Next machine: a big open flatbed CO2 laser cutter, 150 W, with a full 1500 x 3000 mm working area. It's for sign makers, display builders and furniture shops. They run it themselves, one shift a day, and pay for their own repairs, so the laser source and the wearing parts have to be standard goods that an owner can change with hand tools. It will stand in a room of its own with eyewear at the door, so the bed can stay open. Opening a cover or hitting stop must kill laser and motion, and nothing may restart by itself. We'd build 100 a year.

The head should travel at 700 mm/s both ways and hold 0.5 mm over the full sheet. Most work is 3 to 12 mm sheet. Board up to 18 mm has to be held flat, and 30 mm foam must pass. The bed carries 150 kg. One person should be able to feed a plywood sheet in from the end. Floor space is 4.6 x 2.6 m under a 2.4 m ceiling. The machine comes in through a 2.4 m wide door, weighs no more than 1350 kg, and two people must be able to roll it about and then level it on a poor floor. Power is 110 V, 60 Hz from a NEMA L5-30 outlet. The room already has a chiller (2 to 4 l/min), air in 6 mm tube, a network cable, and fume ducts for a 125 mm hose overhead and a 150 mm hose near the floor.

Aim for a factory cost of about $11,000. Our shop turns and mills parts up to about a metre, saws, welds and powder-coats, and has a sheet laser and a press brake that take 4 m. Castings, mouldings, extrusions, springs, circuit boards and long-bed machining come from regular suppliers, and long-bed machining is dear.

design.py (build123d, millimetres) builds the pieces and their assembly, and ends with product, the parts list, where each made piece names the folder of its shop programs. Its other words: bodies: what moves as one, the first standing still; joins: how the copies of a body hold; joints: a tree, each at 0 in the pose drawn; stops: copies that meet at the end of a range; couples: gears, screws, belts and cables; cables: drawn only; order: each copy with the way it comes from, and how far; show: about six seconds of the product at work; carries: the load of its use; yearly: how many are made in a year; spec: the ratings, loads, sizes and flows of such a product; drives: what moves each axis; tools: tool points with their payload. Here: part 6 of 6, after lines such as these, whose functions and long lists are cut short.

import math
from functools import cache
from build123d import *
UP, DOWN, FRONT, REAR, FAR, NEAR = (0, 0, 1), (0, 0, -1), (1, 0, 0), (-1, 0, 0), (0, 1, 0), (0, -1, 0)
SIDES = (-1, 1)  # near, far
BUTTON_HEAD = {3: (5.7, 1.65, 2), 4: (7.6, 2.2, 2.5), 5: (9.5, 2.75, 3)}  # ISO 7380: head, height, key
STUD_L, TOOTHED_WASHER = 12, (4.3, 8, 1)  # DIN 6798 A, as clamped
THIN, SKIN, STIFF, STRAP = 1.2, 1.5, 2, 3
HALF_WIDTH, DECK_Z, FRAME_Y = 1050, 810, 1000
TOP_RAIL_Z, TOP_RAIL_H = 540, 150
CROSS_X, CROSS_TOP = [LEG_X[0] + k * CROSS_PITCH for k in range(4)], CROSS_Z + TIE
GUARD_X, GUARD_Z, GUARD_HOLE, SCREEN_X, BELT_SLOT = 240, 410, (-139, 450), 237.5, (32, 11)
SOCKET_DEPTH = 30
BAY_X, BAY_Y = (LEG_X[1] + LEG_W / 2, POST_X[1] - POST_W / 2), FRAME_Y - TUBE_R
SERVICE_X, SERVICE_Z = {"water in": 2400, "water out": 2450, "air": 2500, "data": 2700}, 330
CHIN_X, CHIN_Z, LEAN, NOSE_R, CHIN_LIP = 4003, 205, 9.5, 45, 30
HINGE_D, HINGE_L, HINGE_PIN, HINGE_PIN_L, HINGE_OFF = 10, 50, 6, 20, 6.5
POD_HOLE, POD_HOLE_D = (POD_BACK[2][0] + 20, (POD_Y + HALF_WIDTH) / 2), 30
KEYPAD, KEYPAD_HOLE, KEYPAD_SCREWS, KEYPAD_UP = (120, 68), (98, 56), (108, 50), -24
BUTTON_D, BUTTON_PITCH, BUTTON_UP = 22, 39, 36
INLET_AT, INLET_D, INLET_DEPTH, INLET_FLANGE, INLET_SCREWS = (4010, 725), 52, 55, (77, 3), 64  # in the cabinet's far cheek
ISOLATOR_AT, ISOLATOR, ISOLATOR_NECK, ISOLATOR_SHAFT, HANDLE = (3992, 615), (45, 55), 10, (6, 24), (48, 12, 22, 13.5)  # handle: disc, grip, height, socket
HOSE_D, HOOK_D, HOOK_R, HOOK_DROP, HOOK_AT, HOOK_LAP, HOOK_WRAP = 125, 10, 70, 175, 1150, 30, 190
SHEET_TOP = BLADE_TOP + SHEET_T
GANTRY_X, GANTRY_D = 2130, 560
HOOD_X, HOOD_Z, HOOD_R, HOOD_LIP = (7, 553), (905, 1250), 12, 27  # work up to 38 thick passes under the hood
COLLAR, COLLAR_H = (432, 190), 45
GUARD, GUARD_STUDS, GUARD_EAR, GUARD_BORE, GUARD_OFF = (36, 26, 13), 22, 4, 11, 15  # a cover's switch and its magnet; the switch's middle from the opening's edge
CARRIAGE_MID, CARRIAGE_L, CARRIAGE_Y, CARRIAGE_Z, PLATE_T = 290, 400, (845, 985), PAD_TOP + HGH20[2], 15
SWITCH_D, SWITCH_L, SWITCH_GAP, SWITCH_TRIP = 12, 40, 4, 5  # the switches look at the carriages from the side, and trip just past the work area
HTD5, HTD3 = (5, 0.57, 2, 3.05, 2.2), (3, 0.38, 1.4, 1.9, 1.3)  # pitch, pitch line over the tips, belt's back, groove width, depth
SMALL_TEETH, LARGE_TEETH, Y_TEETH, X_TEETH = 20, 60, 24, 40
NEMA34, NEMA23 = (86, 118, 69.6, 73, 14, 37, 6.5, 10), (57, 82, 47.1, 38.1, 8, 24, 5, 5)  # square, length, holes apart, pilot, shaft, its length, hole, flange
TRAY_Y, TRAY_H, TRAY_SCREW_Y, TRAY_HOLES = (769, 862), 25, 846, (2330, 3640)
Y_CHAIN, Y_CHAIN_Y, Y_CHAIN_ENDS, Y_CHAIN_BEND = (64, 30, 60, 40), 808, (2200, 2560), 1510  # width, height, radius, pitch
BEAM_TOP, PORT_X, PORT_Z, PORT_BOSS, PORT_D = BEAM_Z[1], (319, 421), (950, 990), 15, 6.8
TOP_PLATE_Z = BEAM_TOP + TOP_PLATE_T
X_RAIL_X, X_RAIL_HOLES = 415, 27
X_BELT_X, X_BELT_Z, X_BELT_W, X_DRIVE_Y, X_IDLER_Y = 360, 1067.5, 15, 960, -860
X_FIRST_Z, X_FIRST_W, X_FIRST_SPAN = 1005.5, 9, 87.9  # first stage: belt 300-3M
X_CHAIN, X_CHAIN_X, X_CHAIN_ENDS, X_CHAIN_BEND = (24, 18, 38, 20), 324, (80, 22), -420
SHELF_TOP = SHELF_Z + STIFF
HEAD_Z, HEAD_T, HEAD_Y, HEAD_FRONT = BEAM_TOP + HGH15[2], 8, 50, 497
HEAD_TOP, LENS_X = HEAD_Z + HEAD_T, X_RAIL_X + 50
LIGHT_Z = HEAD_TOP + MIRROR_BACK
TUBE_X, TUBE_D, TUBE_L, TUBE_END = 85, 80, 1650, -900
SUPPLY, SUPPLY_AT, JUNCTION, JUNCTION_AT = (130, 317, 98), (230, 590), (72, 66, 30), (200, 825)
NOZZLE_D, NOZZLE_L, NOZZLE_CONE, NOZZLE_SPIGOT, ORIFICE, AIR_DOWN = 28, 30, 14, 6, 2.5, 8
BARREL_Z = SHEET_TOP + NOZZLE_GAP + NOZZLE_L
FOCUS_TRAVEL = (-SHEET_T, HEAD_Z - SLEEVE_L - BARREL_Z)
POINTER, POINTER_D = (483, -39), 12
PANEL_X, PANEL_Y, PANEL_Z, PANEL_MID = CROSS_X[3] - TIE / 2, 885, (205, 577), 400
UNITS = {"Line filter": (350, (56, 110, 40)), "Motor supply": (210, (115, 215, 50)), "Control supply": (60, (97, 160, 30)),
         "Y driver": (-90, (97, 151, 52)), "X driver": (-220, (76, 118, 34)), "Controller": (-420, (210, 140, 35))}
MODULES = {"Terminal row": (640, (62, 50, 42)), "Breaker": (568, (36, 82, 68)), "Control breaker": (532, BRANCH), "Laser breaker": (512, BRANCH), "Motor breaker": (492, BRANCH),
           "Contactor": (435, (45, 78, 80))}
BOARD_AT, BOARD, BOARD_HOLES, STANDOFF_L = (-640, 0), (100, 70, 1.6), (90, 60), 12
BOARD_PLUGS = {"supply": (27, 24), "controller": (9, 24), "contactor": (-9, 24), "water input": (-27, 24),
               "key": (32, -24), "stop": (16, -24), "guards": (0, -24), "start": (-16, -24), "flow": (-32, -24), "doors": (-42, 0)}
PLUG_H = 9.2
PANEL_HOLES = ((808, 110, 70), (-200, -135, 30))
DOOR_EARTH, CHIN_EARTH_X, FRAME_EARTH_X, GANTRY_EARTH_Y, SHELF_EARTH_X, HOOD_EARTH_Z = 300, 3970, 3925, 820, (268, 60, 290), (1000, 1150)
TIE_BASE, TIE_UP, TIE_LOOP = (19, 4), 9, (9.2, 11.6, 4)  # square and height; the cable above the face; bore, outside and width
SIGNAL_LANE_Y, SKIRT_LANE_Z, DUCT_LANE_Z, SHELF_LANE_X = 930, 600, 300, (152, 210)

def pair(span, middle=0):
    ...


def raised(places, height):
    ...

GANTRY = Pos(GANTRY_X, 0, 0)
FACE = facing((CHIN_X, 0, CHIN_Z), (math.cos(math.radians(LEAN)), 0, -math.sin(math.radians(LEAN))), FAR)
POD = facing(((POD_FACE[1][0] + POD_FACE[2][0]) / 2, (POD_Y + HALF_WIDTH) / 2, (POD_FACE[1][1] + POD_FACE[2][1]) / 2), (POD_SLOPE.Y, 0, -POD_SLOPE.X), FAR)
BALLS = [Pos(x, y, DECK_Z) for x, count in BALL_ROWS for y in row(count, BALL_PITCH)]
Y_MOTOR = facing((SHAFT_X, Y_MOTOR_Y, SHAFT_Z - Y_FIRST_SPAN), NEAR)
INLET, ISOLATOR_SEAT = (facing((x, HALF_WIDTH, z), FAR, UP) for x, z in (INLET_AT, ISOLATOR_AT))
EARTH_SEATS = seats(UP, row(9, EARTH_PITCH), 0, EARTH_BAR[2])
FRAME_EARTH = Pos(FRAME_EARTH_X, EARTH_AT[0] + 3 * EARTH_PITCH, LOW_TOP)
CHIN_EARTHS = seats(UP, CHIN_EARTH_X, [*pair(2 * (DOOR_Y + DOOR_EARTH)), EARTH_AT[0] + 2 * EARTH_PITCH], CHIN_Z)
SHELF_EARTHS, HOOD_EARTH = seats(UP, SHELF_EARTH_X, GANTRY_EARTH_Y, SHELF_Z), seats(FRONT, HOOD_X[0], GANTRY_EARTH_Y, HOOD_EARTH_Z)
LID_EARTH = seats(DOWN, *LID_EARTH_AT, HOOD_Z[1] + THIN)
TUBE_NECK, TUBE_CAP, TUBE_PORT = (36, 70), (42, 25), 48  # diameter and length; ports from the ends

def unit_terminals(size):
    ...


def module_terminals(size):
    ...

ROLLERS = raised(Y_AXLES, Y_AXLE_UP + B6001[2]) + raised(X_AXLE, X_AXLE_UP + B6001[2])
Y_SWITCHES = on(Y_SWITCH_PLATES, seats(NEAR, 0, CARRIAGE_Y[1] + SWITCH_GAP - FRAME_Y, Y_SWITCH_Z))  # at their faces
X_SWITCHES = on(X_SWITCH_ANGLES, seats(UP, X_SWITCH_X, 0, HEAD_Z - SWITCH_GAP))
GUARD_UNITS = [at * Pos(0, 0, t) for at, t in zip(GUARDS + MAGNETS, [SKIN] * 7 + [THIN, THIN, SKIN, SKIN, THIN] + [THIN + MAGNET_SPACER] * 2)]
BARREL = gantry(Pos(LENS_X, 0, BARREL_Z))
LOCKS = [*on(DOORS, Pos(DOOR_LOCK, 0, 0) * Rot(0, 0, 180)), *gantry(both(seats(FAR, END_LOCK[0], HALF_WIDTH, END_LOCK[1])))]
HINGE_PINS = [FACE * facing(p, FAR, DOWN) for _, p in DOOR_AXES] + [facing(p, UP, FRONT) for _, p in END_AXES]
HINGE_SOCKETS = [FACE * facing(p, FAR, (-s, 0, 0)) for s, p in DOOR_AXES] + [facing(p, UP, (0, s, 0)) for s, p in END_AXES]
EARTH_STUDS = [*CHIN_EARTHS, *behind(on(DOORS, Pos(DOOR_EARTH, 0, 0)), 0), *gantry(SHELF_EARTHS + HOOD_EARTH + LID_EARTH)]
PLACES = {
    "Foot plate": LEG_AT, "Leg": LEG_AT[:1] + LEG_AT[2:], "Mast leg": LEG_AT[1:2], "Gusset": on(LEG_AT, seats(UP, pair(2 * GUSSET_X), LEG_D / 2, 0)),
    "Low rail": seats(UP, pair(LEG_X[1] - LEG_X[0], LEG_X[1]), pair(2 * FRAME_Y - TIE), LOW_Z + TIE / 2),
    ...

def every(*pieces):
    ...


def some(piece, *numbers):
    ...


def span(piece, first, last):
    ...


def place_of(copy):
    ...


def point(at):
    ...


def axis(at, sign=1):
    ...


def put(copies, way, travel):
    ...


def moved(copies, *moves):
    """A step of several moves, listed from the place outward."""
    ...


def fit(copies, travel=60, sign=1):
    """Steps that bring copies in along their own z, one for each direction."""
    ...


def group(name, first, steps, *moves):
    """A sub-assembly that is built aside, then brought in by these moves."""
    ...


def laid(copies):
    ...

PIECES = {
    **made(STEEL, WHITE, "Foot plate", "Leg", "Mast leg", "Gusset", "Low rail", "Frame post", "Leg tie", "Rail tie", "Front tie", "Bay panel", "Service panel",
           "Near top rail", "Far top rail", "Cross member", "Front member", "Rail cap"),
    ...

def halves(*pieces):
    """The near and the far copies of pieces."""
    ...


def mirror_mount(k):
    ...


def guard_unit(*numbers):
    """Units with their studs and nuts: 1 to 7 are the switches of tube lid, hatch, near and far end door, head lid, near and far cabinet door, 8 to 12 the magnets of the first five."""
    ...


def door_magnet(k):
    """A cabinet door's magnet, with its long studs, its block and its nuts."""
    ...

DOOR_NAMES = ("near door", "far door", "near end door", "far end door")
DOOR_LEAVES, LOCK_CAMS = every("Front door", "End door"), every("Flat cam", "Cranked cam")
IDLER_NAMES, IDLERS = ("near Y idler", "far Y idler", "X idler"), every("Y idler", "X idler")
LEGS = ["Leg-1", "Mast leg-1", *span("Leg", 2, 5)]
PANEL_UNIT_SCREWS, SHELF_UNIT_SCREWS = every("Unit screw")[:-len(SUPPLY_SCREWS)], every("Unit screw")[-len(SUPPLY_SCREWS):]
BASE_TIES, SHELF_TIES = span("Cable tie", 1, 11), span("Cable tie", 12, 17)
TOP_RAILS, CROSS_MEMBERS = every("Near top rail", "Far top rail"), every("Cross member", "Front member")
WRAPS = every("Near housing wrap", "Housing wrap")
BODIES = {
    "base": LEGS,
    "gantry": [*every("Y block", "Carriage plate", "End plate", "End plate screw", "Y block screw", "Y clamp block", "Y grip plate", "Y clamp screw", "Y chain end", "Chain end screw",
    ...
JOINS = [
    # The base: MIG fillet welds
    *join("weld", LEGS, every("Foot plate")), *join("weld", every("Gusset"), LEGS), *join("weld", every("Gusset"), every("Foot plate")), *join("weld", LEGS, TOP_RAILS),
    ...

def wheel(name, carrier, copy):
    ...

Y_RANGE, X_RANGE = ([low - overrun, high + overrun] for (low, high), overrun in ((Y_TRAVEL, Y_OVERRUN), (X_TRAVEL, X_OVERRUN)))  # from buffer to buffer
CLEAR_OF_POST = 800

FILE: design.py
JOINTS = [
    {"name": "Y", "type": "slide", "on": "base", "moves": "gantry", "at": [GANTRY_X + CARRIAGE_MID, 0, CARRIAGE_Z], "axis": FRONT, "range": Y_RANGE},
    {"name": "X", "type": "slide", "on": "gantry", "moves": "head", "at": [GANTRY_X + X_RAIL_X, 0, HEAD_Z], "axis": FAR, "range": X_RANGE},
    {"name": "focus", "type": "slide", "on": "head", "moves": "barrel", "at": point(BARREL[0]), "axis": UP, "range": FOCUS_TRAVEL, "comes_out": True,
     "holds_by": ["Thumb screw-1", "Lens barrel-1"]},
    wheel("Y shaft", "base", "Y reducer pulley-1"), wheel("Y rotor", "base", "Y motor pulley-1"), wheel("X shaft", "gantry", "X pulley-1"), wheel("X rotor", "gantry", "X motor pulley-1"),
    *[wheel(name, carrier, copy) for name, carrier, copy in zip(IDLER_NAMES, ("base", "base", "gantry"), IDLERS)],
    *[{"name": name, "type": "hinge", "on": carrier, "moves": name, "at": point(HINGE_PINS[2 * k]), "axis": axis(HINGE_PINS[2 * k], sign), "range": [0, swing],
       "after": {name + " lock": 90, **({"Y": CLEAR_OF_POST} if name == "near end door" else {})}, "holds_by": "hand"}
      for k, (name, carrier, sign, swing) in enumerate(zip(DOOR_NAMES, ("base", "base", "gantry", "gantry"), (-1, 1, -1, 1), (180, 180, 186, 186)))],
    *[{"name": name + " lock", "type": "hinge", "on": name, "moves": name + " lock", "at": point(LOCKS[k]), "axis": axis(LOCKS[k]), "range": [0, 90],
       "holds_by": [f"Lock plug-{k + 1}", f"Lock body-{k + 1}"]} for k, name in enumerate(DOOR_NAMES)],
]

DEGREES_A_MM = 360 / (Y_TEETH * HTD5[0])  # the same on X
COUPLES = [
    {"follows": "Y shaft", "drive": "Y", "ratio": DEGREES_A_MM, "between": ["Y pulley-1", "Y grip plate-1"], "belt": "Y belt-1"},
    {"follows": "Y rotor", "drive": "Y shaft", "between": ["Y motor pulley-1", "Y reducer pulley-1"], "belt": "Y reducer belt-1"},
    *[{"follows": IDLER_NAMES[k], "drive": "Y shaft", "between": [IDLERS[k], f"Y pulley-{k + 1}"], "belt": f"Y belt-{k + 1}"} for k in (0, 1)],
    {"follows": "X shaft", "drive": "X", "ratio": DEGREES_A_MM, "between": ["X pulley-1", "X grip plate-1"], "belt": "X belt-1"},
    {"follows": "X rotor", "drive": "X shaft", "between": ["X motor pulley-1", "X reducer pulley-1"], "belt": "X reducer belt-1"},
    {"follows": "X idler", "drive": "X shaft", "between": ["X idler-1", "X pulley-1"], "belt": "X belt-1"},
]


def sideways(travel, *pieces):
    """Brings the near copies in from the near side and the far ones from the far side."""
    return [step for s, copies in zip(SIDES, halves(*pieces)) for step in put(copies, (0, s, 0), travel)]


def idler_steps(k):
    """Presses a roller's bearings in and slides it onto its axle."""
    way, pairs = axis(ROLLERS[k]), [some("Bearing inner", n) + some("Bearing outer", n) for n in (2 * k + 1, 2 * k + 2)]
    return [*fit(every("Y idler axle", "X idler axle")[k]),
            *group(IDLER_NAMES[k], IDLERS[k], [*put(pairs[0], way, 50), *put(pairs[1], way, 50)], Vector(way) * 60),
            *fit(some("Axle washer", k + 1), 40), *fit(some("Axle screw", k + 1), 40)]


def mirror_steps(k):
    """Builds a mirror mount on its block."""
    _, holder, *rest = mirror_mount(k)
    return [*fit(holder), *fit(rest[0]), *fit(rest[1]), *fit(rest[8:10]), *fit(rest[10:12]), *fit(rest[5:8]), *fit(rest[2:5])]


def earth_steps(*numbers):
    """Presses studs in from outside, and adds their washers and nuts."""
    return [*fit(some("Earth stud", *numbers), 30, -1), *fit(some("Toothed washer", *numbers), 30), *fit(some("Earth nut", *numbers), 30)]


def guard_steps(*numbers):
    """Presses studs in from outside, and fits switches or magnets on them."""
    units, studs, nuts = ([copy for copy in guard_unit(*numbers) if copy in every(*pieces)] for pieces in (("Guard switch", "Guard magnet"), ("Guard stud",), ("Guard nut",)))
    return [*fit(studs, 30, -1), *fit(units, 30), *fit(nuts, 30)]


def magnet_steps(k):
    """Presses a cabinet door's long studs in from outside, and fits block, magnet and nuts on them."""
    first, second, spacer, magnet, *nuts = door_magnet(k)
    return [*fit([first, second], 30, -1), *fit(spacer, 30), *fit(magnet, 30), *fit(nuts, 30)]


def door_steps(k):
    """Builds a door and hangs it; then a screw goes in over a hinge, so that the door can't be lifted off again."""
    lock, lift, out = some("Lock body", k + 1) + some("Lock plug", k + 1), Vector(axis(HINGE_PINS[2 * k])), Vector(axis(LOCKS[k]))
    steps = [*put(span("Hinge socket", 2 * k + 1, 2 * k + 2), -HINGE_SOCKETS[2 * k].x_axis.direction, 30), *put(lock, out, 40), *fit(some("Lock nut", k + 1), 30)]
    cam_screw = [*fit(some("Cam washer", k + 1), 200), *fit(some("Cam screw", k + 1), 200)]
    if k < 2:
        hung = [*group(DOOR_NAMES[k], DOOR_LEAVES[k], [*steps, *fit(some("Pull", k + 1), 30), *earth_steps(k + 4), *magnet_steps(k)], lift * (HINGE_PIN_L + 1), out * 100),
                *moved(LOCK_CAMS[k], out * -60, Vector(REAR) * 100, out * -200), *cam_screw]
    else:
        hung = group(DOOR_NAMES[k], DOOR_LEAVES[k], [*steps, *put(LOCK_CAMS[k], -out, 30), *cam_screw, *guard_steps(k + 8)], lift * (HINGE_PIN_L + 1), Vector(REAR) * 15, out * 100)
    return [*hung, *fit(some("Lift stop screw", k + 1), 40)]


def housing_steps(k):
    wall, floor, face = (every(piece)[k] for piece in ("Housing wall", "Housing floor", "Housing face"))
    side, out = ("near", "far")[k], Vector(0, SIDES[k], 0)
    steps = [*fit(halves("Housing nut")[k], 20), *group(side + " wrap", WRAPS[k], fit(some("Lift stop nut", k + 3), 20), out * 200), *put(floor, DOWN, 50), *put(face, out, 50),
             *put(span("Hinge pin", 2 * k + 5, 2 * k + 6), REAR, 30), *guard_steps(k + 3)]
    return group(side + " housing", wall, steps, out * 400)


def shaft_steps(k):
    """Threads one side of the cross shaft together, from the middle outward."""
    out, bearing = (0, SIDES[k], 0), lambda n: some("Flange bearing", n) + some("Bearing insert", n)
    inner, outer = some("Key", 3 + k), (span("Key", 1, 2), span("Key", 6, 7))[k]
    return [*put(bearing(2 * k + 1), out, 150), *fit(inner, 30), *put(every("Coupling")[k], out, 100),
            *group(("near", "far")[k] + " shaft", every("Side shaft")[k], [*put(bearing(2 * k + 2), out, 150), *fit(outer, 30), *put(every("Y pulley")[k], out, 80)], Vector(out) * 80)]


ORDER = [
    # Weld the base; each weldment is coated, with its earth points masked, before anything is screwed to it
    {"put": every("Foot plate")}, *put(LEGS, UP, 100), *put(every("Gusset"), UP, 500), *put(every("Low rail"), UP, 500), *put(every("Leg tie", "Rail tie", "Front tie"), UP, 500),
    *put(every("Frame post"), UP, 400), *put(every("Bay panel", "Service panel"), UP, 400), *put(TOP_RAILS, UP, 100), *put(CROSS_MEMBERS, UP, 200),
    *fit(every("Rail cap")), *put(every("Caster pad"), DOWN, 100), *put(every("Drive guard", "Drive screen"), REAR, 300), *put("Front screen-1", FRONT, 300),
    *put(every("Bearing bracket", "Y motor plate", "Cover stay"), REAR, 200), *sideways(100, "Skirt bracket"), *fit(every("Bracket nut", "Stay nut"), 20),
    *[step for k in range(6) for step in put(some("Caster", k + 1) + some("Caster wheel", k + 1), DOWN, 200)], *fit(every("Caster screw"), 200),
    *fit(every("Foot nut"), 100), *put(every("Levelling foot"), DOWN, 150),

    *fit(every("Hose union", "Air union", "Data socket"), 100), *moved("Flow switch-1", (0, -250, 0), (0, 0, 500)), *fit(every("Union nut") + ["Panel nut-4"], 100),
    *fit(span("Water clip", 1, 2), 40), *fit("Small grommet-2", 30), *fit("Toothed washer-19"), *fit("Earth screw-8"),
    # Electrics and extraction
    *group("electrics", "Electrical plate-1", [*fit(every("Plate nut"), 20), *fit(every("Standoff"), 30, -1), *fit(["Large grommet-1", "Small grommet-1"], 30),
                                               *fit(every(*UNITS, "DIN rail", "Earth bar", "Interlock board"), 100), *fit(PANEL_UNIT_SCREWS, 100),
                                               *fit(span("Toothed washer", 12, 18), 100), *fit(every("Earth bar screw", "Board screw") + span("Earth screw", 1, 7), 100),
                                               *fit(every(*MODULES), 100)], (-200, 0, 0), (0, 0, 700)),
    *fit(every("Panel screw")),
    *group("duct", "Duct floor-1", [*put("Duct-1", UP, 100), *fit("Duct end-1")], (-3600, 0, 0)), *fit(every("Duct screw")),
    *group("outlet", "Duct outlet-1", [*fit(every("Outlet nut"), 20), *fit("Duct spigot-1")], (-300, 0, 0)), *fit(every("Outlet screw")),
    *fit(BASE_TIES, 30), *put(every("Hopper"), UP, 500), *fit(every("Hopper screw")), *put(every("Hopper grate"), UP, 500),
    # Y guides and drive
    *put(every("Rail pad"), UP, 150), *fit(every("Pad jack screw", "Pad screw")), {"put": every("Pad grout"), "in_place": "poured"},
    *put(every("Y rail"), UP, 150), *fit(every("Y rail screw")), *put(some("Y block", 1, 3), REAR, 2300), *put(some("Y block", 2, 4), FRONT, 1600),
    *put(every("Y stop"), UP, 150), *fit(span("Stop screw", 1, 8), 100), *fit(every("Y buffer")),
    *put(every("Y switch plate"), FAR, 80), *fit(span("Switch screw", 1, 4)), *fit(span("Limit switch", 1, 2), 80, -1), *fit(span("Switch nut", 1, 2), 80),
    *group("cross shaft", "Centre shaft-1", [*fit("Key-5", 30), *put("Y reducer pulley-1", NEAR, 400), *shaft_steps(0), *shaft_steps(1), *fit(every("Y set screw")[1:], 60)], (0, 0, 200)),
    *fit(every("Bearing washer")), *fit(every("Bearing screw")), *put("Belt hanger-1", UP, 150), *fit(every("Hanger screw")),
    *group("Y motor", ["Y motor-1", "Y motor shaft-1"], [*put("Y motor pulley-1", NEAR, 60), *fit("Y set screw-1")], (0, 42, 0), (-200, 0, 0)),
    *[step for copy in every("Y motor screw") for step in moved(copy, (0, 140, 0), (-300, 0, 0))], *fit(every("Y motor washer")), *fit(every("Y motor nut")),
    *laid(every("Y reducer belt", "Spare belt")),  # they are endless, and really hang on the cross shaft before that goes in
    *[step for k in (0, 1) for step in group(IDLER_NAMES[k] + " slide", every("Y idler plate")[k], [
        *idler_steps(k), *fit(every("Nip guard")[k]), *fit(halves("Nip guard screw")[k])], (0, 0, 250))],
    *fit(every("Y idler washer"), 20), *fit(every("Y idler screw"), 25), *put(span("Jack block", 1, 2), UP, 250), *fit(span("Jack block screw", 1, 4), 25),
    *fit(span("Jack screw", 1, 2)), *laid(every("Y belt")),
    # Gantry
    *[step for k in (0, 1) for step in group(("near", "far")[k] + " carriage", every("End plate")[k], [
        *fit(span("Dowel", 2 * k + 1, 2 * k + 2), 30), *put(every("Carriage plate")[k], DOWN, 50), *fit(halves("End plate screw")[k])], (0, 0, 150))],
    *fit(every("Y block screw")), *[step for s, copies in zip(SIDES, halves("Y clamp block", "Y grip plate")) for copy in copies for step in put(copy, (0, -s, 0), 100)],
    *fit(every("Y clamp washer"), 600), *fit(every("Y clamp screw"), 600), *put("Cable guide-1", NEAR, 100), *fit(every("Guide screw")),
    *group("tray", "Chain tray-1", fit(every("Tray nut"), 20), (0, -30, 0), (0, 0, 250)), *fit(every("Tray screw"), 200),
    *laid(every("Y chain", "Y chain end")), *fit(every("Chain end screw")), *fit(span("Chain screw", 1, 2), 40),
    *[step for k in (0, 1) for step in group(("near", "far")[k] + " strip", every("Deck strip")[k], fit(halves("Strip nut")[k], 30), (0, 0, 400))], *fit(every("Bed screw"), 250),
    *put(every("Carrier shim"), UP, 300), *put(every("Blade carrier"), UP, 300), *fit(every("Carrier screw"), 250), *put(every("Blade"), UP, 100),
    *group("beam", "Beam-1", [*put("X rail-1", UP, 50), *fit(every("X rail screw")), *put("X block-1", FAR, 950), *put(every("X stop"), UP, 80), *fit(span("Stop screw", 9, 12)),
                              *fit(every("Buffer")), *put(every("X switch angle"), FRONT, 80), *fit(span("Switch screw", 5, 8)), *fit(span("Limit switch", 3, 4), 80, -1), *fit(span("Switch nut", 3, 4), 80),
                              *group("X idler slide", "X idler plate-1", idler_steps(2), (0, 0, 80)), *fit(span("Slot washer", 1, 2)), *fit(span("Slot screw", 1, 2)),
                              *put("Jack block-3", UP, 80), *fit(span("Jack block screw", 5, 6)), *fit("Jack screw-3"),
                              *group("shelf", "Tube shelf-1", [*fit(every("Shelf nut"), 20), *earth_steps(6, 7, 8), *fit(SHELF_TIES, 30)], (-100, 0, 0)), *fit(span("Shelf screw", 1, 5), 30),
                              *put("Suction duct-1", DOWN, 80), *fit(every("Suction screw"))], (0, 0, 200)),
    *fit(span("Dowel", 5, 8), 40), *fit(every("Beam screw")), *fit(span("Shelf screw", 6, 9), 30),
    *group("X drive", "X drive plate-1", [
        *group("cartridge", "X cartridge-1", [*put(["Bearing inner-7", "Bearing outer-7"], DOWN, 50), *put("X shaft-1", UP, 100), *put("X spacer-1", DOWN, 70),
                                              *put(["Bearing inner-8", "Bearing outer-8"], DOWN, 60)], (0, 0, 60)),
        *fit(every("Cartridge screw")), *put("X spacer-2", DOWN, 50), *put("X reducer pulley-1", DOWN, 50), *put("X pulley-1", UP, 60), *fit(span("X set screw", 2, 3), 30),
        *group("X motor", ["X motor-1", "X motor shaft-1"], [*put("X motor pulley-1", DOWN, 50), *fit("X set screw-1")], (0, 0, 120)),
        *fit(every("X motor screw"), 100), *fit(every("X motor washer")), *fit(every("X motor nut")), *laid("X reducer belt-1")], (0, 0, 120)),
    *fit(span("Dowel", 9, 10), 40), *put("Optics plate-1", UP, 120), *fit(every("Top plate screw")),
    *group("head", "Head plate-1", [
        *put("Sleeve-1", DOWN, 50), *group("third mirror", "Mirror block-3", mirror_steps(3), (0, 0, 60)), *fit(every("Sleeve screw"), 100),
        *put("X clamp post-1", UP, 80), *group("chain arm", "X chain arm-1", fit(every("Arm nut"), 20), (0, 0, 60)), *fit(every("X post screw"), 80),
        *put("Pointer-1", DOWN, 100), *fit("Pointer screw-1"),
        *group("barrel", "Lens barrel-1", [*put("Lens-1", DOWN, 50), *put("Lens O-ring-1", DOWN, 50), *put("Lens ring-1", DOWN, 50), *put("Nozzle-1", DOWN, 30), *fit("Air elbow-1")], (0, 0, -60)),
        *fit("Thumb screw-1")], (0, 0, 300)),
    *fit(every("X block screw"), 100), *laid("X belt-1"), *put("X grip plate-1", FAR, 100), *fit(every("X grip screw")), *laid(every("X chain", "X chain end")), *fit(span("Chain screw", 3, 6), 40),
    *[step for k in (1, 2) for step in group(("first", "second")[k - 1] + " mirror", some("Mirror block", k), [
        *mirror_steps(k), *put(some("Mirror foot", k), DOWN, 40), *fit(span("Mirror foot screw", 2 * k - 1, 2 * k))], (0, 0, 150))],
    *fit(span("Slot washer", 3, 6)), *fit(span("Slot screw", 3, 6)),
    *group("riser", "Riser flange-1", [*put("Riser side-1", UP, 50), *put("Riser front-1", FAR, 50), *put("Riser back-1", FAR, 50), *put("Riser side-2", FAR, 50)], (0, 0, 300)),
    *fit(every("Riser screw"), 350), *put(every("Tube stand", "Laser supply", "Terminal box"), UP, 250), *fit(every("Stand screw") + SHELF_UNIT_SCREWS, 200), *put(every("Tube saddle"), UP, 200),
    *fit(span("Slot washer", 7, 10)), *fit(span("Slot screw", 7, 10)),
    *group("tube", every("Laser tube", "Tube end"), [*put("Tube liner-1", NEAR, 500), *put("Tube liner-2", FAR, 500),
                                                     *fit(every("Electrode boot") + span("Water clip", 3, 4), 40)], (0, 0, 150)),
    *put(every("Tube cap"), UP, 100), *fit(every("Cap screw")),
    # Covers and cabinet
    *moved("Near slot cover-1", (0, 0, 35), (0, -300, 0)), *moved("Far slot cover-1", (0, 0, 35), (0, 300, 0)), *sideways(200, "Skirt"), *fit(every("Skirt screw")),
    *put("Rear cover-1", REAR, 500),
    *group("cabinet", "Front panel-1", [
        *put("Near cheek-1", NEAR, 100), *group("far cheek", "Far cheek-1", fit(every("Inlet nut"), 20), (0, 100, 0)), *put("Pod side-1", UP, 100), *put("Pod back-1", UP, 300),
        *group("pod front", "Pod front-1", fit(every("Pod nut"), 20), (200, 0, 0)), *put("Pod side-2", FAR, 100), *earth_steps(1, 2, 3),
        *put(span("Hinge pin", 1, 4), axis(FACE), 50), *fit("Pod grommet-1", 30), *fit("Name plate-1"), *fit(span("Lift stop nut", 1, 2), 20),
        *fit(every("Door catch")), *fit(every("Catch screw")), *guard_steps(6, 7), *door_steps(0), *door_steps(1),
        *fit("Mains inlet-1", 100), *fit(every("Inlet screw")), *fit("Isolator-1", 80, -1), *fit("Panel nut-5"), *fit("Isolator handle-1"), *fit("Handle screw-1"),
        *group("key panel", "Key panel-1", [*fit(every("Keypad nut"), 20), *fit("Keypad-1"), *fit(every("Keypad screw")), *put(every("Key switch", "Switch key"), axis(POD), 80),
                                            *put(every("Start switch", "Start button"), axis(POD), 80), *put(every("Stop switch", "Stop button"), axis(POD), 80),
                                            *fit(span("Panel nut", 1, 3))], Vector(axis(POD)) * 100),
        *fit(every("Key panel screw"))], (400, 0, 0)),
    *fit(every("Cover screw")), *[step for k in range(len(BALLS)) for step in put(some("Ball cup", k + 1) + some("Ball", k + 1), UP, 60)], *fit(every("Ball screw")),
    *moved(every("Side bar"), (0, 0, 30), (4000, 0, 0)), *put(every("End bar"), UP, 100), *fit(every("Bar screw"), 70), *fit(every("Bar plug"), 40),
    # Hood, post and work
    *housing_steps(0), *housing_steps(1), *fit(every("Housing screw")),
    *group("hood", "Hood-1", [*fit(every("Lid nut"), 20), *fit(every("Window stud"), 30, -1), *put("Window-1", REAR, 100), *fit(every("Window washer")), *fit(every("Window nut")),
                              *fit(every("Hood tab nut"), 20), *earth_steps(9, 10), *guard_steps(1, 2, 5)], (0, 0, 450)),
    *fit(every("Hood tab screw"), 200), *fit(every("Hood rear screw"), 30), *door_steps(2), *door_steps(3),
    *group("tube lid", "Tube lid-1", [*fit(span("Pull", 3, 5)), *earth_steps(11), *guard_steps(8)], (0, 0, 100)),
    *group("head lid", "Head lid-1", [*fit("Hose collar-1"), *fit("Riser seal-1"), *fit(span("Pull", 7, 8)), *guard_steps(12)], (0, 0, 150)),
    *group("hatch", "Focus hatch-1", [*fit("Pull-6"), *guard_steps(9)], (0, 0, 100)), *fit(every("Lid screw", "Hatch screw", "Hose clamp")),
    *group("post", "Mast flange-1", [*fit("Mast arm-1"), *put("Mast-1", NEAR, 100), *put("Boom-1", UP, 100), *put("Hose hook-1", FRONT, 50), *fit(every("Post plug"))], (0, -300, 0)), *fit(every("Mast screw"), 40),
    *put("Work sheet-1", FRONT, 4000), *put(every("Hold-down"), UP, 100), *fit(every("Heel screw")), *fit(every("Hold-down screw")),
]


def lead(d, finish, *corners):
    """A cable through corners (body, x, y, z), bent at a little over three diameters; a fifth number is another radius."""
    points = [Vector(*c[1:4]) + Vector(GANTRY_X * (c[0] in ("gantry", "head", "barrel")), 0, 0) for c in corners]
    ways = [(b - a).normalized() for a, b in zip(points, points[1:])]
    through = [(corners[0][0], points[0], ways[0])]
    for c, p, a, b in zip(corners[1:], points[1:], ways, ways[1:]):
        reach = (c[4] if len(c) > 4 else 3.4 * d) * math.tan(math.radians(a.get_angle(b)) / 2)
        for stop in ((c[0], p - a * reach, a), (c[0], p + b * reach, b)):
            if (stop[1] - through[-1][1]).length > d / 2:
                through.append(stop)
    through.append((corners[-1][0], points[-1], ways[-1]))
    return {"d": d, "finish": finish, "through": [[body, [round(v, 2) for v in p], [round(v, 4) + 0 for v in way]] for body, p, way in through]}


def via(body, start, *moves):
    """Corners on one body: a point, then changes to its x, y or z, such as ("y", 893)."""
    corners = [(body, *start)]
    for move in moves:
        corners.append((body, *[dict(zip(move[::2], move[1::2])).get(name, v) for name, v in zip("xyz", corners[-1][1:])]))
    return corners


def terminal(name, k):
    """Terminals count along the lower row, then along the upper; a negative number counts back from the last."""
    if name in BOARD_PLUGS:
        return (place_of("Interlock board-1") * Pos(*BOARD_PLUGS[name], BOARD[2] + PLUG_H)).position
    if name == "Earth bar":
        return (place_of("Earth bar-1") * EARTH_SEATS[k] * EARTH_HEAD).position
    return (place_of(name + "-1") * (unit_terminals(UNITS[name][1]) if name in UNITS else module_terminals(MODULES[name][1]))[k]).position


def on_plate(name, k, up, depth, y):
    """From a terminal out to a lane in front of the electrical plate, and along it."""
    return via("base", terminal(name, k), ("x", PANEL_X + depth), ("z", PANEL_MID + up), ("y", y))


def jumper(d, finish, start, end, up, depth):
    return lead(d, finish, *on_plate(*start, up, depth, terminal(*end).Y), *via("base", terminal(*end), ("x", PANEL_X + depth))[::-1])


def to_tray(name, k, up, depth, lane, lift=0):
    """Through the plate and up into the chain tray; a lifted cable lies on another."""
    out = on_plate(name, k, up, depth, lane)
    return out + via("base", out[-1][1:], ("x", TRAY_HOLES[1] + 2 * lift), ("z", Y_LANE_Z + lift))[1:]


def from_service(name, inside, lane):
    return via("base", (SERVICE_X[name], BAY_Y - inside, SERVICE_Z), ("y", lane), ("x", TRAY_HOLES[0]), ("z", Y_LANE_Z))


def y_chain(lane, x, z, *moves, lift=0):
    """Round the Y chain, up through the deck's slot at x, and on at the height z in the hood."""
    r, low = Y_CHAIN[2] - lift, Y_LANE_Z + lift
    return [("base", Y_CHAIN_BEND - r, lane, low, r), ("base", Y_CHAIN_BEND - r, lane, low + 2 * r, r), *via("gantry", (x, lane, low + 2 * r), ("y", GUIDE_LANE_Y), ("z", z), *moves)]


def x_chain(lane, y, *moves):
    r, top = X_CHAIN[2], X_LANE_Z + 2 * X_CHAIN[2]
    return [("gantry", lane, X_CHAIN_BEND - r, X_LANE_Z, r), ("gantry", lane, X_CHAIN_BEND - r, top, r), *via("head", (lane, y, top), *moves)]


def to_plate(corners, name, k, up, depth, y):
    """Ends a run from under the bed: through the plate's hole at y and up, to a terminal."""
    return corners + on_plate(name, k, up, depth, y)[::-1]


def from_pod(d, start, back, hole, name, k, up, depth):
    """From a device's back, down through the deck, to a terminal."""
    x, y = POD_HOLE[0] + hole[0], POD_HOLE[1] + hole[1]
    return lead(d, LEAD, *[("base", *(POD * Pos(*start[:2], z)).position) for z in (start[2], start[2] - back)],
                *via("base", (x, y, DECK_Z + 40), ("z", PANEL_MID + up)), *on_plate(name, k, up, depth, y)[::-1])


def door_earth(k):
    """From a red door to the cabinet's floor, with a loop that lets the door swing right open."""
    tip = CHIN_TIPS[k]
    return lead(3, EARTH, *[(DOOR_NAMES[k], *(EARTH_STUDS[k + 3] * Pos(0, 0, STUD_L + back)).position) for back in (0, 25)],
                ("base", CHIN_X + 10, tip.Y - SIDES[k] * 130, PANEL_MID), *via("base", tip, ("z", tip.Z + 70))[::-1])


LEAD, MAINS, NEUTRAL, EARTH, WATER, AIR = "#77797c rubber", "black rubber", "white rubber", "#7ab020 rubber", "#e8e4da rubber", "#3a8ad8 rubber"
Y_LANE_Z, X_LANE_Z, GUIDE_LANE_Y, SKIRT_LANE_Y = CROSS_TOP + STIFF + Y_CHAIN[1] / 2, BEAM_TOP + X_CHAIN[1] / 2, 896, FRAME_Y + TIE_UP
BOX, LASER = ([(Pos(*at, SHELF_TOP) * seat).position for seat in unit_terminals(size)] for at, size in ((JUNCTION_AT, JUNCTION), (SUPPLY_AT, SUPPLY)))
Y_SWITCH_TAILS, X_SWITCH_TAILS = ([at.position for at in raised(switches, -SWITCH_L)] for switches in (Y_SWITCHES, X_SWITCHES))
INLET_TAIL, ISOLATOR_TAIL = (INLET * Pos(0, 0, -INLET_DEPTH)).position, (ISOLATOR_SEAT * Pos(0, 0, -SKIN - ISOLATOR[1])).position
GUARD_ENDS = [[(GANTRY.inverse() * at * Pos(end, 0, GUARD[2] / 2)).position for end in pair(GUARD[0])] for at in GUARD_UNITS[:5]]
CABINET_ENDS = [[(at * Pos(end, 0, GUARD[2] / 2)).position for end in pair(GUARD[0])] for at in GUARD_UNITS[5:7]]
EARTH_HEAD, SHELF_LANE_Z, SIGNAL_LANE_Z = Pos(0, 0, TOOTHED_WASHER[2] + BUTTON_HEAD[4][1]), SHELF_TOP + TIE_UP, TOP_RAIL_Z - TIE_UP
CHIN_TIPS, SHELF_TIPS, HOOD_TIPS = ([at.position for at in raised(studs, STUD_L)] for studs in (CHIN_EARTHS, SHELF_EARTHS, HOOD_EARTH + LID_EARTH))
CATHODE_Y, ANODE_Y = TUBE_END + TUBE_PORT, TUBE_END + TUBE_L - TUBE_PORT
HOOK_EYE = (PLACES["Hose hook"][0] * Pos(0, -HOOK_R, -HOOK_DROP)).position

CABLES = [
    # Mains and earth; the ring lugs, ferrules and plugs on the cables' ends are not drawn
    # Three cores of 4 mm2 up to the filter; from there to the contactor, live and neutral are single cores of 4 mm2
    lead(12, MAINS, *via("base", INLET_TAIL, ("y", 950), ("x", ISOLATOR_TAIL.X + 13, "z", ISOLATOR_TAIL.Z + 10), ("y", ISOLATOR_TAIL.Y))),
    lead(12, MAINS, *to_plate(via("base", ISOLATOR_TAIL - Vector(13, 0, 10), ("y", 900), ("y", 830, "z", PANEL_MID + 134)), "Line filter", -1, 134, 104, 760)),
    jumper(4.5, MAINS, ("Line filter", 2), ("Breaker", 1), -149, 84), jumper(4.5, NEUTRAL, ("Line filter", 3), ("Breaker", 0), -143, 84),
    jumper(4.5, MAINS, ("Breaker", -1), ("Terminal row", -4), 68, 78), jumper(4.5, NEUTRAL, ("Breaker", -2), ("Terminal row", -3), 74, 78),
    jumper(4.5, MAINS, ("Terminal row", -2), ("Contactor", -1), 70, 112), jumper(4.5, NEUTRAL, ("Terminal row", -1), ("Contactor", -2), 76, 112),
    # Branches, each behind its own breaker: 0.75 mm2 on 4 A, 1 mm2 on 10 A, 1.5 mm2 on 16 A
    jumper(6, MAINS, ("Terminal row", 0), ("Control breaker", 0), -80, 106), jumper(6, MAINS, ("Control breaker", -1), ("Control supply", 5), -158, 122),
    jumper(7, MAINS, ("Contactor", 0), ("Motor breaker", 0), -88, 94), jumper(7, MAINS, ("Motor breaker", -1), ("Motor supply", 7), -40, 132),
    jumper(8, MAINS, ("Contactor", 2), ("Laser breaker", 0), -95, 108),
    jumper(4.5, EARTH, ("Line filter", 0), ("Earth bar", 1), -131, 59), jumper(3, EARTH, ("Motor supply", 5), ("Earth bar", 2), -131, 66),
    jumper(3, EARTH, ("Control supply", 3), ("Earth bar", 3), -137, 72), jumper(3, EARTH, ("Terminal row", 3), ("Earth bar", 4), -60, 50),
    lead(4.5, EARTH, *via("base", terminal("Earth bar", 7), ("x", FRAME_EARTH_X), ("z", (FRAME_EARTH * EARTH_HEAD).position.Z))),
    lead(3, EARTH, *via("base", terminal("Earth bar", 6), ("x", CHIN_EARTH_X), ("z", CHIN_TIPS[2].Z))), door_earth(0), door_earth(1),
    lead(3, EARTH, *via("gantry", SHELF_TIPS[1], ("z", HOOD_EARTH_Z[0]), ("x", HOOD_TIPS[0].X))),
    lead(3, EARTH, *via("gantry", HOOD_TIPS[1], ("x", 45), ("y", 600), ("x", HOOD_TIPS[2].X, "z", 1190), ("y", HOOD_TIPS[2].Y), ("z", HOOD_TIPS[2].Z))),  # slack, to lift the lid
    lead(3, EARTH, *via("gantry", SHELF_TIPS[2], ("z", 1060), ("x", LASER[-1].X, "y", LASER[-1].Y), ("z", LASER[-1].Z))),
    # 48 V, 24 V and signals on the plate
    jumper(5, MAINS, ("Motor supply", -8), ("Y driver", -1), 140, 64), jumper(5, MAINS, ("Motor supply", -6), ("X driver", -1), 140, 72),
    jumper(4, LEAD, ("Control supply", -6), ("supply", 0), 148, 88), jumper(4, LEAD, ("contactor", 0), ("Contactor", -3), 156, 96),
    jumper(4, LEAD, ("controller", 0), ("Controller", -15), 92, 50), jumper(4, LEAD, ("water input", 0), ("Controller", -14), 98, 58),
    jumper(4, LEAD, ("Controller", 14), ("X driver", 0), -95, 56), jumper(4, LEAD, ("Controller", 13), ("Y driver", 0), -102, 64),
    # Pod, Y motor, and the switches on the base
    from_pod(4, (-BUTTON_PITCH, BUTTON_UP, -40), 22, (-6, -6), "key", 0, 150, 113), from_pod(4, (BUTTON_PITCH, BUTTON_UP, -40), 22, (-6, 6), "stop", 0, 157, 113),
    from_pod(4, (0, BUTTON_UP, -40), 22, (-2, 0), "start", 0, 171, 113),
    from_pod(5, (0, KEYPAD_UP, -20), 30, (6, 0), "Controller", -12, 164, 119),
    lead(7, MAINS, *to_plate(via("base", (Y_MOTOR * Pos(-NEMA34[0] / 2 - 8, 0, 14 - NEMA34[1])).position, ("x", 60), ("z", GUARD_HOLE[1]), ("y", GUARD_HOLE[0]), ("x", 290), ("z", DUCT_LANE_Z),
                                 ("x", 3550), ("x", 3700, "y", PANEL_HOLES[1][0], "z", PANEL_MID + PANEL_HOLES[1][1])),
                             "Y driver", 4, PANEL_HOLES[1][1], 80, PANEL_HOLES[1][0])),
    lead(4, LEAD, *to_plate(via("base", Y_SWITCH_TAILS[0], ("y", 1043), ("z", SKIRT_LANE_Z), ("x", 400, "y", SKIRT_LANE_Y), ("x", 3778), ("z", PANEL_MID + 100), ("y", 822)), "Controller", -5, 100, 112, 822)),
    lead(4, LEAD, *to_plate(via("base", Y_SWITCH_TAILS[1], ("y", 1043), ("z", 620), ("x", 3796, "y", SKIRT_LANE_Y), ("z", PANEL_MID + 94), ("y", 814)), "Controller", -7, 94, 118, 814)),
    lead(4, LEAD, *to_plate(via("base", (SERVICE_X["water out"], BAY_Y - 28, SERVICE_Z + 12), ("z", 450), ("y", SIGNAL_LANE_Y + 2.5), ("z", SIGNAL_LANE_Z), ("x", 3760),
                                ("y", 822, "z", PANEL_MID + 86)), "flow", 0, 86, 124, 822)),
    lead(5, LEAD, *to_plate(via("base", (SERVICE_X["data"], BAY_Y - SOCKET_DEPTH, SERVICE_Z), ("y", SIGNAL_LANE_Y - 2.1), ("z", SIGNAL_LANE_Z), ("x", 3678),
                                ("y", 798, "z", PANEL_MID + 132)), "Controller", -2, 132, 46, 798)),
    # Through the Y chain
    lead(8, MAINS, *to_tray("Laser breaker", -1, 108, 102, 786), *y_chain(786, 520, 1215, ("x", LASER[-3].X), ("y", LASER[-3].Y), ("z", LASER[-3].Z))),
    lead(7, MAINS, *to_tray("X driver", -4, 122, 80, 794.5), *y_chain(794.5, 507, 1203, ("x", 190), ("y", X_DRIVE_Y), ("z", TOP_PLATE_Z + NEMA23[1] - 14),
                                                                     ("x", X_BELT_X - X_FIRST_SPAN - NEMA23[0] / 2 - 8))),
    lead(7, LEAD, *to_tray("Controller", -9, 112, 114, 830), *y_chain(830, 459, 1156, ("x", BOX[2].X), ("y", BOX[2].Y), ("z", BOX[2].Z))),
    lead(3, EARTH, *to_tray("Earth bar", 5, 90, 96, 802, lift=7), *y_chain(802, 451, 1145, ("x", SHELF_TIPS[0].X), ("y", SHELF_TIPS[0].Y), ("z", SHELF_TIPS[0].Z), lift=7)),
    lead(4, LEAD, *to_tray("guards", 0, 121, 130, 830, lift=8), *y_chain(830, 444, 1138, ("x", BOX[0].X), ("y", BOX[0].Y), ("z", BOX[0].Z), lift=8)),
    lead(9, WATER, *from_service("water in", 34, 820.5), *y_chain(820.5, 471, 1168, ("x", 145), ("y", 790), ("z", 985), ("x", TUBE_X, "y", ANODE_Y), ("z", LIGHT_Z - 40))),
    lead(9, WATER, *from_service("water out", 68, 810.5), *y_chain(810.5, 484, 1180, ("x", 115), ("y", 830), ("z", SHELF_LANE_Z), ("x", SHELF_LANE_X[0], "y", 740), ("y", -780),
                                                                    ("z", 1180), ("x", TUBE_X, "y", CATHODE_Y), ("z", LIGHT_Z + 40))),
    lead(6, AIR, *from_service("air", 34, 802), *y_chain(802, 496, 1192, ("x", 327), ("y", 845), ("z", X_LANE_Z)), *x_chain(327, 70, ("x", 518), ("y", 0), ("z", 1010)),
         *via("barrel", (LENS_X + NOZZLE_D / 2 + 18, 0, BARREL_Z + 45), ("z", BARREL_Z + 6))),
    # On the gantry
    lead(5, "#c0281e rubber", *via("gantry", LASER[0], ("z", LIGHT_Z), ("x", 150), ("y", ANODE_Y), ("x", TUBE_X + 34))),
    lead(3, MAINS, *via("gantry", LASER[2], ("z", LIGHT_Z), ("x", SHELF_LANE_X[1], "y", 380), ("z", SHELF_LANE_Z), ("y", CATHODE_Y), ("z", LIGHT_Z), ("x", TUBE_X + 34))),
    lead(4, LEAD, *via("gantry", BOX[-4], ("z", LIGHT_Z - 15), ("y", LASER[-9].Y), ("z", LASER[-9].Z))),
    lead(4, LEAD, *via("gantry", X_SWITCH_TAILS[0], ("z", 980), ("x", 440, "y", -878), ("z", 1100), ("x", 301), ("z", SHELF_TOP + 8), ("y", BOX[4].Y), ("z", 1000), ("x", BOX[4].X), ("z", BOX[4].Z))),
    lead(4, LEAD, *via("gantry", X_SWITCH_TAILS[1], ("z", 980), ("x", 440, "y", 880), ("z", 1100), ("x", BOX[-2].X), ("y", BOX[-2].Y), ("z", BOX[-2].Z))),
    lead(4, LEAD, *via("gantry", BOX[-1], ("z", X_LANE_Z), ("x", 319)), *x_chain(319, 80, ("x", 530), ("y", POINTER[1]), ("x", POINTER[0]), ("z", HEAD_TOP + 5))),
    # The seven guard switches, in series: five on the gantry, two in the cabinet
    lead(4, LEAD, *via("gantry", BOX[-5], ("z", 1125), ("y", 1020), ("x", 435), ("y", GUARD_ENDS[3][0].Y, "z", GUARD_ENDS[3][0].Z), ("x", GUARD_ENDS[3][0].X))),
    lead(4, LEAD, *via("gantry", BOX[3], ("z", 1012), ("x", 301), ("y", 770), ("z", 951), ("y", -690), ("x", GUARD_ENDS[0][1].X, "z", GUARD_ENDS[0][1].Z), ("y", GUARD_ENDS[0][1].Y))),
    lead(4, LEAD, *via("gantry", GUARD_ENDS[0][0], ("y", -820), ("x", GUARD_ENDS[1][0].X), ("y", GUARD_ENDS[1][0].Y))),
    lead(4, LEAD, *via("base", terminal("doors", 0), ("x", CHIN_X + 10), ("z", 330), ("y", CABINET_ENDS[0][0].Y), ("x", CABINET_ENDS[0][0].X, "z", CABINET_ENDS[0][0].Z))),
    lead(4, LEAD, ("base", *CABINET_ENDS[0][1]), ("base", *CABINET_ENDS[1][0])),
    lead(4, LEAD, *via("gantry", GUARD_ENDS[1][1], ("y", -735), ("z", 1212), ("y", -345), ("z", GUARD_ENDS[4][0].Z), ("y", GUARD_ENDS[4][0].Y))),
    lead(4, LEAD, *via("gantry", GUARD_ENDS[4][1], ("y", -255), ("z", 1200), ("y", -1020), ("x", 435), ("y", GUARD_ENDS[2][0].Y, "z", GUARD_ENDS[2][0].Z), ("x", GUARD_ENDS[2][0].X))),
    # The fume hose: from the collar over the hood, through the hook, to the duct on the wall
    {"d": HOSE_D, "finish": "#1f4fc0 plastic", "through": [
        ["gantry", [GANTRY_X + COLLAR[0], COLLAR[1], HOOD_Z[1] + 20], UP], ["gantry", [2468, 120, 1435], [-0.8, -0.6, 0]], ["gantry", [2240, -90, 1325], [-0.66, -0.74, -0.1]],
        ["base", [2090, -340, 1325], [-0.3, -0.95, 0]], ["base", [2190, -610, 1476], [0.3, -0.2, 0.93]], ["base", [2195, -460, 1700], [-0.1, 0.63, 0.77]],
        ["base", [round(v) for v in HOOK_EYE], REAR], ["base", [1915, -325, 1560], [-0.3, -0.4, -0.86]], ["base", [1700, -473, 1290], [-0.99, 0, -0.1]],
        ["base", [1200, -289, 1495], [-0.7, 0.25, 0.67]], ["base", [600, -130, 2145], [-0.67, 0.17, 0.72]]]},
]

product = {
    "name": "Flatbed CO2 laser cutter 1500 x 3000",
    "yearly": 100,
    "pieces": PIECES,
    "bodies": BODIES,
    "joins": JOINS,
    "joints": JOINTS,
    "couples": COUPLES,
    "stops": [*[{"joint": "Y", "at": at, "between": ["Carriage plate-1", buffer]} for at, buffer in zip(Y_RANGE, span("Y buffer", 1, 2))],
              *[{"joint": "X", "at": at, "between": ["Head plate-1", buffer]} for at, buffer in zip(X_RANGE, every("Buffer"))],
              {"joint": "focus", "at": FOCUS_TRAVEL[1], "between": ["Nozzle-1", "Sleeve-1"]}],
    # Rated: the torque left at 1050 rpm (Y 1.7, X 0.8 N m); peak: pull-out at low speed (6 and 1.7 N m); through 3 : 1 at 90% on a pitch radius of 19.1
    # The controller's soft limits end the stroke; just past them a switch trips, and the buffers take the full speed even unbraked
    "drives": [{"joint": "Y", "by": ["Y motor-1", "Y motor shaft-1"], "rated": 240, "peak": 840, "speed": 700},
               {"joint": "X", "by": ["X motor-1", "X motor shaft-1"], "rated": 110, "peak": 240, "speed": 700}],
    "tools": [{"on": "Nozzle-1", "at": [GANTRY_X + LENS_X, 0, SHEET_TOP], "payload_kg": 0}],
    # 110 V, 23 A at most: 30 A inlet, isolator, line filter, 25 A breaker, terminal row; the 24 V supply directly, the motor and laser supplies through the contactor
    # 48 V, 12.5 A: motor supply to the Y driver (7 A peak; cable under the bed to the Y motor) and the X driver (5.6 A; Y chain to the X motor)
    # 24 V, 4 A: control supply to the interlock board, whose 2 A fuse feeds the stop loop, the flow switch and, through its relay, the controller
    # Stop loop: key switch, stop button and the switches of tube lid, focus hatch, head lid, both end doors and both cabinet doors, all in series; the start button pulls the relay in, which then holds itself
    # Any break drops relay and contactor: drives, laser and controller go dead, the job is dropped, and nothing runs until the start button is pressed and the axes have homed
    # Controller: step and direction to both drivers, keypad, data socket, two Y switches, water input; its ten-core cable (Y chain) ends at the terminal box
    # Terminal box: two X switches, the gantry's guard switches (their own cable from the board, Y chain), enable and power of the laser supply, and 5 V for the pointer (X chain)
    # Laser supply: mains cable (Y chain); 30 mA to the anode, and the return from the cathode
    # Earth: from the bar to the frame, to the cabinet and on to both red doors, and through the Y chain to the tube shelf and on to the laser supply, the hood and the tube lid
    "cables": CABLES,
    "order": ORDER,  # set, jack, axle and cam screws and the gantry's screws without a lock nut go in with threadlocker
    "carries": [{"on": every("Blade"), "newtons": 1500}],
    "show": [{"move": {"Y": -1500, "X": -700}, "seconds": 2}, {"light": True, "move": {"X": 700}, "seconds": 1.5, "steady": True},
             {"move": {"Y": 900}, "seconds": 2, "steady": True}, {"move": {"X": -700}, "seconds": 1.5, "steady": True}, {"move": {"Y": 0, "X": 0}, "seconds": 1.5}],
    "spec": {"size": [4100, None, None], "grams": 1138000, "volts": 110, "watts": 2000},
}
